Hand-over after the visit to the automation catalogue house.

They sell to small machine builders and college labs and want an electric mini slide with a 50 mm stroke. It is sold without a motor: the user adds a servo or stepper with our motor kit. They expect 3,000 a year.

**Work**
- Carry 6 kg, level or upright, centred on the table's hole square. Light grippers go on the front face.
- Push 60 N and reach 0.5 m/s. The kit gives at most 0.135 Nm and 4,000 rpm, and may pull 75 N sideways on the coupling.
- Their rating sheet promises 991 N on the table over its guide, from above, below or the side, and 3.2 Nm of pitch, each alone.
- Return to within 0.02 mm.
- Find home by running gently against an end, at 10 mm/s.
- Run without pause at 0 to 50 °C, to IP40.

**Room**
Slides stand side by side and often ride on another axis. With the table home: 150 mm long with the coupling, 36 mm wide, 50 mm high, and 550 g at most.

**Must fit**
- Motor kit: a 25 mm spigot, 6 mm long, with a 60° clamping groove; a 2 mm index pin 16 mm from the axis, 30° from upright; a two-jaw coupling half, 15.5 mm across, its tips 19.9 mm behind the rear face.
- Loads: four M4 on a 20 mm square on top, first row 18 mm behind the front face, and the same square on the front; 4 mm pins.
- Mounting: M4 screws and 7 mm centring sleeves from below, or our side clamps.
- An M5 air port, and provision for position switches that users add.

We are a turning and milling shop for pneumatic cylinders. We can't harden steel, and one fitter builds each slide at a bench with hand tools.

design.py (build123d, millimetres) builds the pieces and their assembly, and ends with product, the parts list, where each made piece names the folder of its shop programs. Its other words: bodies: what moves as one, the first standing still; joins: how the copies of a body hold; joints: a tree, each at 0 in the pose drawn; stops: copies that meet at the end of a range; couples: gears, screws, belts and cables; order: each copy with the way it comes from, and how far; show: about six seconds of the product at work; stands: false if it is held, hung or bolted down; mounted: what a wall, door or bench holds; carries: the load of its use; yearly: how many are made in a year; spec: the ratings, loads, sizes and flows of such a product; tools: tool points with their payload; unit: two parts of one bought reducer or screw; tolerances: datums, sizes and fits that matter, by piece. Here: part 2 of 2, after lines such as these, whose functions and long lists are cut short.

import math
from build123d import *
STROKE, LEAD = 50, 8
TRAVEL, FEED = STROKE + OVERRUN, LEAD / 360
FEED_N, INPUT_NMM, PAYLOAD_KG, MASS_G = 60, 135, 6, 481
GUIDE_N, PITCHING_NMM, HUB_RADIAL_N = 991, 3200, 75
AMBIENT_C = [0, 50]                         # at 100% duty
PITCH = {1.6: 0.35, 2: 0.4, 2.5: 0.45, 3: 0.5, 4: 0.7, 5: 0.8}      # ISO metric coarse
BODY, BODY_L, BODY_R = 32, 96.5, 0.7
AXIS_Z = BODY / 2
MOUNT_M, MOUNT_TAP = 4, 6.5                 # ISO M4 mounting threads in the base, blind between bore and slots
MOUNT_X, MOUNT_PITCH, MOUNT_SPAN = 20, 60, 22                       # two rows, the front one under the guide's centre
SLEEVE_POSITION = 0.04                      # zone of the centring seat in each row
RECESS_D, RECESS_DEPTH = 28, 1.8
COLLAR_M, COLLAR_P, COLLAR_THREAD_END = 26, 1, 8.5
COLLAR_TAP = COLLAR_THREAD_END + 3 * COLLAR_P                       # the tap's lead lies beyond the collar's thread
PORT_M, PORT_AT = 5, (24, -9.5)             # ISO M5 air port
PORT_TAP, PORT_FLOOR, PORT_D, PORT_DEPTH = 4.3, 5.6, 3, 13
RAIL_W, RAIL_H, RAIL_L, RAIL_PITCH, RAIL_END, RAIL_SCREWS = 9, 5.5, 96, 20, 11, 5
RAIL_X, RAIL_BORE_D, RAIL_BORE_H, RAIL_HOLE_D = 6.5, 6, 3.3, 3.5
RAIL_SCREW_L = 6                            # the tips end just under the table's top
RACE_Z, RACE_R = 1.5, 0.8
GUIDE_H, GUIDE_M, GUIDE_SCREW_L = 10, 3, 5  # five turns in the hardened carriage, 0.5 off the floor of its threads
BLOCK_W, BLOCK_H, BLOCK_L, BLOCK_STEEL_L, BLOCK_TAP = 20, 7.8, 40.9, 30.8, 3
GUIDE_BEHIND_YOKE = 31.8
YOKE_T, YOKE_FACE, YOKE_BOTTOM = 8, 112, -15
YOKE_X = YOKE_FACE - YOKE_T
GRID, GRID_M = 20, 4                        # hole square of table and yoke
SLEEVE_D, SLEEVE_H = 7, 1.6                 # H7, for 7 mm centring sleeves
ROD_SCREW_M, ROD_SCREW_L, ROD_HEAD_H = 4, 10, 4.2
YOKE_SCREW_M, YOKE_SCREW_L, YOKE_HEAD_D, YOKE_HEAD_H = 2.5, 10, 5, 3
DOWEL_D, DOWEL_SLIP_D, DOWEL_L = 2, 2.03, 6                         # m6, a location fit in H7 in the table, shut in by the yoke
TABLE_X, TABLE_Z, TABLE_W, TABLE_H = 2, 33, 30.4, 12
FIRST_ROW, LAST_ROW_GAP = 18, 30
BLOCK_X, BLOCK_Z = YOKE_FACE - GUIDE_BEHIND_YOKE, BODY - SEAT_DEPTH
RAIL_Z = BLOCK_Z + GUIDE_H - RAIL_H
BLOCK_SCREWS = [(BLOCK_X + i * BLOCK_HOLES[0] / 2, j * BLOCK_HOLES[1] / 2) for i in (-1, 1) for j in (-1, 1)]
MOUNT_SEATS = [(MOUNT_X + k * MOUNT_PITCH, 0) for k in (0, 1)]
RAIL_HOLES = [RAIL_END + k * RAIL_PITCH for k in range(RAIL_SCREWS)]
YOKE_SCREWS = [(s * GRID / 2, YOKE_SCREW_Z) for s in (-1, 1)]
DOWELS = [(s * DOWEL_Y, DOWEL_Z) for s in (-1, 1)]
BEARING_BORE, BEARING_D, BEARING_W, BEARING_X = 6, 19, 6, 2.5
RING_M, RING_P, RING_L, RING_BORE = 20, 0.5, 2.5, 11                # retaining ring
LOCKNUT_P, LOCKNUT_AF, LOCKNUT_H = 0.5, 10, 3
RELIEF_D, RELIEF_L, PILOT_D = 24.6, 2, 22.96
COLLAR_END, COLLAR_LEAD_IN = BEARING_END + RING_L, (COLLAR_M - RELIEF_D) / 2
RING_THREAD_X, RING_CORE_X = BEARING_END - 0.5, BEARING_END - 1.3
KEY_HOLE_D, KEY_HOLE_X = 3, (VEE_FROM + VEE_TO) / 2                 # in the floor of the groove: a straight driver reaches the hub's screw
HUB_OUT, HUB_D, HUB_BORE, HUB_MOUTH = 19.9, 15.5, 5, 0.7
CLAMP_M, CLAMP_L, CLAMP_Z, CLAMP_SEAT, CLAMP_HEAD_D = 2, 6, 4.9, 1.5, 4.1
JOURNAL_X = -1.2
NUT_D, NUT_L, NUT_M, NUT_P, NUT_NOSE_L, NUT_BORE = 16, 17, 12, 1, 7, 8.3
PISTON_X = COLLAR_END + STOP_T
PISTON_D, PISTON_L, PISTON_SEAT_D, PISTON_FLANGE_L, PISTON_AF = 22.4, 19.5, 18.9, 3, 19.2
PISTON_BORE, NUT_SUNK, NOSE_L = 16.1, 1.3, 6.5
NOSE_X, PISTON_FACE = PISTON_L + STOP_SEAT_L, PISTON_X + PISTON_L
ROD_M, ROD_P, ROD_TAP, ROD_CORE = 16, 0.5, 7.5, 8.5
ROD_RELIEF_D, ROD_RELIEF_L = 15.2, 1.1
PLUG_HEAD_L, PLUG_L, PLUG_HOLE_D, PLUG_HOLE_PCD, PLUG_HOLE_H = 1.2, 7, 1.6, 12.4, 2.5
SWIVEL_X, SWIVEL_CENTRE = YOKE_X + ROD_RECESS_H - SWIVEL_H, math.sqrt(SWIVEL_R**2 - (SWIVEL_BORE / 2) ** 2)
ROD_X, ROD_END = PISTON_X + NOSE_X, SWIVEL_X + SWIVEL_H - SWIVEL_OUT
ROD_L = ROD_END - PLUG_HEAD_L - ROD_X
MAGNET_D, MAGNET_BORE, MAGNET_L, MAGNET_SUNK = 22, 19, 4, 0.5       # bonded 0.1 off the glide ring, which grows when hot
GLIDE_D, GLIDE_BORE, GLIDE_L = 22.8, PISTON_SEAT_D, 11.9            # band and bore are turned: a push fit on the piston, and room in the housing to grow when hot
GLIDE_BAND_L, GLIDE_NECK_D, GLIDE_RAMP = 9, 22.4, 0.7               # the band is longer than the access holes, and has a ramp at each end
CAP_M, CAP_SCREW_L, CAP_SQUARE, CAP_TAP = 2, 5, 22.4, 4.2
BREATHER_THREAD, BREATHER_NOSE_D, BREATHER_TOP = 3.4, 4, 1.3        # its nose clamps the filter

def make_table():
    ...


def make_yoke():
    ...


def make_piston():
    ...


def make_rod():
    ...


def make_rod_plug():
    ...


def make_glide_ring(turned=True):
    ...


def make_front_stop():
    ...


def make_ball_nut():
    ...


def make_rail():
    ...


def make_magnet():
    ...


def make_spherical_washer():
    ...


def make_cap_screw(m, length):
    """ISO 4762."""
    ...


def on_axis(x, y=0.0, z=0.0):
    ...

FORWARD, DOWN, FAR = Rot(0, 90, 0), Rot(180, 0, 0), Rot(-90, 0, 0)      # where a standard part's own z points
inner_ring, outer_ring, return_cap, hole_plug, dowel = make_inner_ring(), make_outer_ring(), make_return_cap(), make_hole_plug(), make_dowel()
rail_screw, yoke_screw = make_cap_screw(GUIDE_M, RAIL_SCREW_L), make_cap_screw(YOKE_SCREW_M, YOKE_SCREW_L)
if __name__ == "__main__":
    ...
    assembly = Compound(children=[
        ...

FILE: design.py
        on_axis(KEY_HOLE_X, CLAMP_SEAT, CLAMP_Z) * FAR * make_cap_screw(CLAMP_M, CLAMP_L),  # Hub screw-1
        on_axis(PISTON_X + NUT_SUNK) * make_ball_nut(),  # Ball nut-1
        on_axis(PISTON_X) * make_piston(),  # Piston-1
        on_axis(PISTON_X + MAGNET_SUNK) * make_magnet(),  # Ring magnet-1
        on_axis(PISTON_FACE - PISTON_FLANGE_L - GLIDE_L) * make_glide_ring(),  # Glide ring-1
        on_axis(PISTON_FACE) * make_front_stop(),  # Front stop-1
        on_axis(ROD_X) * make_rod(),  # Piston rod-1
        on_axis(ROD_END - PLUG_L) * make_rod_plug(),  # Rod plug-1
        on_axis(SWIVEL_X) * make_spherical_washer(),  # Spherical washer-1
        Pos(TABLE_X, 0, TABLE_Z) * make_table(),  # Table-1
        Pos(RAIL_X, 0, RAIL_Z) * make_rail(),  # Guide rail-1
        *[Pos(RAIL_X + x, 0, RAIL_Z + RAIL_BORE_H) * DOWN * rail_screw for x in RAIL_HOLES],  # Rail screw
        *[Pos(YOKE_X - DOWEL_L / 2, y, TABLE_Z + z) * FORWARD * dowel for y, z in DOWELS],  # Dowel
        on_axis(YOKE_X) * make_yoke(),  # Yoke-1
        *[Pos(YOKE_FACE - YOKE_HEAD_H, y, TABLE_Z + z) * FORWARD * yoke_screw for y, z in YOKE_SCREWS],  # Yoke screw
        on_axis(YOKE_FACE - ROD_HEAD_H) * FORWARD * make_cap_screw(ROD_SCREW_M, ROD_SCREW_L),  # Rod screw-1
    ])


def copies(name, count):
    return [f"{name}-{k + 1}" for k in range(count)]


def thread(male, d, pitch, x0, x1):
    """A thread along a piece's own x."""
    return {"male": male, "d": d, "pitch": pitch, "from": [x0, 0, 0], "to": [x1, 0, 0]}


def put(names, way, travel):
    return {"put": names if isinstance(names, list) else [names], "from": way, "travel": travel}


REAR, FRONT, ABOVE, BELOW = [-1, 0, 0], [1, 0, 0], [0, 0, 1], [0, 0, -1]
ANODISED, STAINLESS = "anodised aluminium", "stainless steel"
SCREW_SET = "ball screw 8 x 8, rolled, machined end, with cylindrical nut, 2000 N"
GUIDE_SET = "miniature linear ball guide size 9, long carriage ground on both sides, rail 96 mm, 2135 N"

product = {
    "name": "Electric mini slide 32-50",
    "yearly": 3000,
    "pieces": {
        "Housing": {"folder": "housing", "material": "aluminium 6063-T6", "finish": ANODISED, "threads": [thread(False, COLLAR_M, COLLAR_P, RECESS_DEPTH, COLLAR_TAP),
                    {"male": False, "d": PORT_M, "pitch": PITCH[PORT_M], "from": [*PORT_AT, BODY / 2], "to": [*PORT_AT, BODY / 2 - PORT_TAP]}]},
        "Table": {"folder": "table", "material": "aluminium 6063-T6", "finish": ANODISED},
        "Yoke": {"folder": "yoke", "material": "aluminium 6061-T6", "finish": ANODISED},
        "Collar": {"folder": "collar", "material": "stainless steel 303", "finish": STAINLESS,
                   "threads": [thread(True, COLLAR_M, COLLAR_P, RECESS_DEPTH + RELIEF_L, COLLAR_THREAD_END), thread(False, RING_M, RING_P, COLLAR_END, RING_THREAD_X)]},
        "Retaining ring": {"folder": "retaining_ring", "material": "stainless steel 303", "finish": STAINLESS, "threads": [thread(True, RING_M, RING_P, 0, RING_L)]},
        "Spacer": {"folder": "spacer", "material": "stainless steel 303", "finish": STAINLESS},
        "Coupling hub": {"folder": "hub", "material": "aluminium 7075-T6", "finish": "grey anodised aluminium"},
        "Piston": {"folder": "piston", "material": "stainless steel 303", "finish": STAINLESS,
                   "threads": [thread(True, ROD_M, ROD_P, NOSE_X + ROD_RELIEF_L, NOSE_X + NOSE_L), thread(False, NUT_M, NUT_P, NUT_SUNK + NUT_L, NOSE_X + NOSE_L)]},
        "Piston rod": {"folder": "rod", "material": "stainless steel 304", "finish": STAINLESS,
                       "threads": [thread(False, ROD_M, ROD_P, 0, ROD_TAP), thread(False, ROD_M, ROD_P, ROD_L, ROD_L - ROD_TAP)]},
        "Rod plug": {"folder": "rod_plug", "material": "stainless steel 303", "finish": STAINLESS, "threads": [thread(True, ROD_M, ROD_P, 0, PLUG_L - PLUG_HEAD_L - ROD_RELIEF_L)]},
        "Glide ring": {"folder": "glide_ring", "material": "acetal (POM)", "finish": "white plastic"},
        "Front cap": {"folder": "front_cap", "material": "acetal (POM)", "finish": "black plastic"},
        "Wiper": {"folder": "wiper", "material": "TPU", "finish": "black rubber"},
        "Rear stop": {"folder": "rear_stop", "material": "rubber NBR", "finish": "black rubber"},
        "Front stop": {"folder": "front_stop", "material": "rubber NBR", "finish": "black rubber"},
        "Breather plug": {"folder": "breather", "material": "acetal (POM)", "finish": "#0a82c0 plastic", "threads": [thread(True, PORT_M, PITCH[PORT_M], 0, BREATHER_THREAD)]},
        "Hole plug": {"folder": "hole_plug", "material": "TPE", "finish": "light grey rubber"},
        "Ball screw": {"bought": SCREW_SET, "material": "bearing steel 100Cr6", "finish": "steel", "grams": 33, "threads": [thread(True, BEARING_BORE, LOCKNUT_P, JOURNAL_X, BEARING_X + 1)]},
        "Ball nut": {"bought": SCREW_SET, "material": "bearing steel 100Cr6", "finish": "steel", "grams": 22, "threads": [thread(True, NUT_M, NUT_P, NUT_L, NUT_L + NUT_NOSE_L)]},
        "Guide rail": {"bought": GUIDE_SET, "material": "bearing steel 100Cr6", "finish": "steel", "grams": 29},
        "Guide carriage": {"bought": GUIDE_SET, "material": "bearing steel 100Cr6", "finish": "steel", "grams": 26,
                           "threads": [{"male": False, "d": GUIDE_M, "pitch": PITCH[GUIDE_M], "from": [x - BLOCK_X, y, 0], "to": [x - BLOCK_X, y, BLOCK_TAP]} for x, y in BLOCK_SCREWS]},
        "Guide return cap": {"bought": GUIDE_SET, "material": "acetal (POM)", "finish": "black plastic", "grams": 1},
        "Bearing outer ring": {"bought": "BEARING 626"},      # a 626-2RS, whose seals shut the screw's chamber: one solid with its balls and both seals
        "Bearing inner ring": {"bought": "BEARING 626"},
        "Preload shim": {"bought": "precision shim ring 16 x 18.9 x 0.1, graded from 0.07 to 0.13 in steps of 0.01", "material": "spring steel", "finish": "steel", "grams": 0.06},
        "Spherical washer": {"bought": "spherical washer for M4, 4.3 x 9 x 2, R7", "material": "stainless steel 303", "finish": STAINLESS, "grams": 0.6},
        "Compression limiter": {"bought": "compression limiter for M2, 3 x 2.2 x 2", "material": "stainless steel 303", "finish": STAINLESS, "grams": 0.05},
        "Filter disc": {"bought": "sintered filter disc 4 x 1, 80 um", "material": "sintered bronze", "finish": "bronze", "grams": 0.07},
        "Ring magnet": {"bought": "ring magnet 22 x 19 x 4, bonded NdFeB", "material": "magnet", "finish": "dark grey plastic", "grams": 2.3},
        "Index pin": {"bought": "spring pin ISO 8752 2 x 8", "material": "spring steel", "finish": "blackened steel", "grams": 0.12},
        "Dowel": {"bought": f"ISO2338 {DOWEL_D}x{DOWEL_L}"},
        "Locknut": {"bought": f"ISO4035 M{BEARING_BORE}x{LOCKNUT_P}"},
        "Carriage screw": {"bought": f"ISO7380 M{GUIDE_M}x{GUIDE_SCREW_L}"},
        "Rail screw": {"bought": f"ISO4762 M{GUIDE_M}x{RAIL_SCREW_L}", "finish": STAINLESS},
        "Cap screw": {"bought": f"ISO7045 M{CAP_M}x{CAP_SCREW_L}", "finish": "blackened steel"},
        "Hub screw": {"bought": f"ISO4762 M{CLAMP_M}x{CLAMP_L}"},
        "Yoke screw": {"bought": f"ISO4762 M{YOKE_SCREW_M}x{YOKE_SCREW_L}"},
        "Rod screw": {"bought": f"ISO4762 M{ROD_SCREW_M}x{ROD_SCREW_L}"},
    },
    "bodies": {
        "housing": ["Housing-1"],
        "spindle": ["Ball screw-1", "Spacer-1", *copies("Bearing inner ring", 2), "Locknut-1", "Coupling hub-1", "Hub screw-1"],
        "slide": ["Table-1", "Guide rail-1", *copies("Rail screw", RAIL_SCREWS), *copies("Dowel", 2), "Yoke-1", *copies("Yoke screw", 2), "Rod screw-1",
                  "Spherical washer-1", "Rod plug-1", "Piston rod-1", "Front stop-1", "Piston-1", "Glide ring-1", "Ring magnet-1", "Ball nut-1"],
    },
    # Every thread but the breather's is also set with medium threadlocker, which is not listed as glue
    "joins": [
        ["Index pin-1", "Housing-1", "press"],      # a spring pin, 2.3 across when free and drawn as fitted
        *[[plug, "Housing-1", "press"] for plug in copies("Hole plug", 4)],
        *[[sleeve, "Front cap-1", "press"] for sleeve in copies("Compression limiter", 4)],
        ["Rear stop-1", "Retaining ring-1", "snap"],
        ["Wiper-1", "Front cap-1", "snap"],
        ["Ring magnet-1", "Piston-1", "glue"],
        ["Coupling hub-1", "Ball screw-1", "clamp"],
    ],
    # The slide is a bare axis: it has no motor, supply, sensor or cable of its own, and so no drives.
    # Its screw doesn't lock itself: mounted upright, the load is held by the user's motor and its brake.
    # The ranges run from stop to stop: the working stroke and its overrun.
    # Seen from the hub, the right-handed screw turns anticlockwise to push the table out.
    "joints": [
        {"name": "screw", "type": "hinge", "on": "housing", "moves": "spindle", "at": [BEARING_X + BEARING_W, 0, AXIS_Z], "axis": REAR, "range": [0, TRAVEL / FEED]},
        {"name": "stroke", "type": "slide", "on": "housing", "moves": "slide", "at": [BLOCK_X, 0, RAIL_Z + RACE_Z], "axis": FRONT, "range": [0, TRAVEL]},
    ],
    "couples": [{"follows": "stroke", "drive": "screw", "ratio": FEED, "between": ["Ball nut-1", "Ball screw-1"], "unit": True}],
    "stops": [
        {"joint": "stroke", "at": 0, "between": ["Piston-1", "Rear stop-1"]},
        {"joint": "stroke", "at": TRAVEL, "between": ["Front stop-1", "Front cap-1"]},
    ],

    "tools": [{"on": "Table-1", "at": [YOKE_FACE - FIRST_ROW - GRID / 2, 0, TABLE_Z + TABLE_H], "payload_kg": PAYLOAD_KG}],
    "order": [
        {"put": ["Housing-1"]},
        put("Index pin-1", REAR, 10),
        put("Filter disc-1", ABOVE, 10),
        put("Breather plug-1", ABOVE, 10),
        put(["Guide carriage-1", *copies("Guide return cap", 2)], ABOVE, 10),
        put(copies("Carriage screw", 4), BELOW, 40),      # on a degreased seat, with the carriage clamped against the pocket's datum wall: tightened to 1.4 N m, and again once bedded
        put(copies("Hole plug", 4), BELOW, 10),
        {"group": "bearing", "steps": [
            {"put": ["Collar-1"]},
            put(["Bearing outer ring-1", "Bearing inner ring-1"], FRONT, 20),
            put("Preload shim-1", FRONT, 15),
            put(["Bearing outer ring-2", "Bearing inner ring-2"], FRONT, 15),
            put("Retaining ring-1", FRONT, 10),
            put("Rear stop-1", FRONT, 5)]},
        {"group": "hub", "steps": [{"put": ["Coupling hub-1"]}, put("Hub screw-1", [0, 1, 0], 15)]},
        {"group": "drive", "steps": [
            {"put": ["Piston-1"]},
            put("Front stop-1", FRONT, 12),
            put(["Ball nut-1", "Ball screw-1"], REAR, 80),
            put("Piston rod-1", FRONT, 60),
            put("Rod plug-1", FRONT, 10),
            put("Glide ring-1", REAR, 55),      # after the threads are tight: its tabs cover the spanner flats
            put("Ring magnet-1", REAR, 40),
            put("Spacer-1", REAR, 35),
            put("@bearing", REAR, 35),
            put("Locknut-1", REAR, 20),
            put("@hub", REAR, 15)]},      # pushed home on the locknut; the collar lies in a nest with its hole up, and the loose screw is tightened through it
        put("@drive", REAR, 115),      # glide ring and rear stop follow the keyways while the collar is screwed in
        {"group": "cap", "steps": [{"put": ["Front cap-1"]}, put(copies("Compression limiter", 4), FRONT, 5), put("Wiper-1", FRONT, 5)]},
        put("@cap", FRONT, 20),
        put(copies("Cap screw", 4), FRONT, 15),
        {"group": "table", "steps": [
            {"put": ["Table-1"]},
            put("Guide rail-1", BELOW, 10),
            put(copies("Rail screw", RAIL_SCREWS), BELOW, 15)]},
        put("@table", REAR, 125),      # the rail pushes out the carriage's ball keeper, which is not drawn
        put(copies("Dowel", 2), FRONT, 8),
        put("Spherical washer-1", FRONT, 8),      # greased, with the slide standing upright
        put("Yoke-1", FRONT, 10),
        put(copies("Yoke screw", 2), FRONT, 15),
        put("Rod screw-1", FRONT, 15),      # left loose for one stroke, so that rod and washer find their place, then tightened
    ],
    "show": [
        {"move": {"screw": STROKE / FEED}, "seconds": 2},
        {"move": {"screw": STROKE / FEED / 2}, "seconds": 1},
        {"move": {"screw": STROKE / FEED}, "seconds": 1},
        {"move": {"screw": 0}, "seconds": 2},
    ],
    "carries": [{"on": ["Table-1"], "newtons": round(PAYLOAD_KG * 9.81)}],
    "stands": False,
    "mounted": ["Housing-1"],
    "tolerances": {"Housing": {"features": [{"at": [x, y, (SLEEVE_H - BODY) / 2], "d": SLEEVE_D, "size": "H7", "position": SLEEVE_POSITION} for x, y in MOUNT_SEATS]},
                   "Glide ring": {"features": [{"at": [GLIDE_BAND_L / 2, 0, GLIDE_D / 2], "size": "h8"}]}},
    "spec": {
        "size": [YOKE_FACE + HUB_OUT, BODY, TABLE_Z + TABLE_H],
        "grams": MASS_G,
        "ip": 40,
        "celsius": AMBIENT_C,
        "mates": [["Table-1", f"holes {GRID}"], ["Yoke-1", f"holes {GRID}"], ["Housing-1", f"M{PORT_M}"],
                  ["Housing-1", f"M{MOUNT_M}"], ["Housing-1", f"holes {MOUNT_PITCH}x{MOUNT_SPAN}"]],
        "work": [{"drive": "screw", "by": "motor", "out": "stroke", "travel": STROKE, "newtons": FEED_N, "rated": INPUT_NMM}],      # the most that the user's motor may put in
        "loads": [
            *[{"on": "Table-1", "newtons": GUIDE_N, "way": way, "at": [BLOCK_X, 0, TABLE_Z + TABLE_H]} for way in (BELOW, ABOVE)],
            {"on": "Table-1", "newtons": GUIDE_N, "way": [0, 1, 0], "at": [BLOCK_X, -TABLE_W / 2, RAIL_Z + RACE_Z]},
            {"on": "Yoke-1", "newtons": FEED_N, "way": REAR, "at": [YOKE_FACE, 0, AXIS_Z]},
            {"on": "Yoke-1", "newtons": round(PITCHING_NMM / GUIDE_BEHIND_YOKE), "way": BELOW, "at": [YOKE_FACE, 0, AXIS_Z]},
            {"on": "Coupling hub-1", "newtons": HUB_RADIAL_N, "way": BELOW},
        ],
    },
}
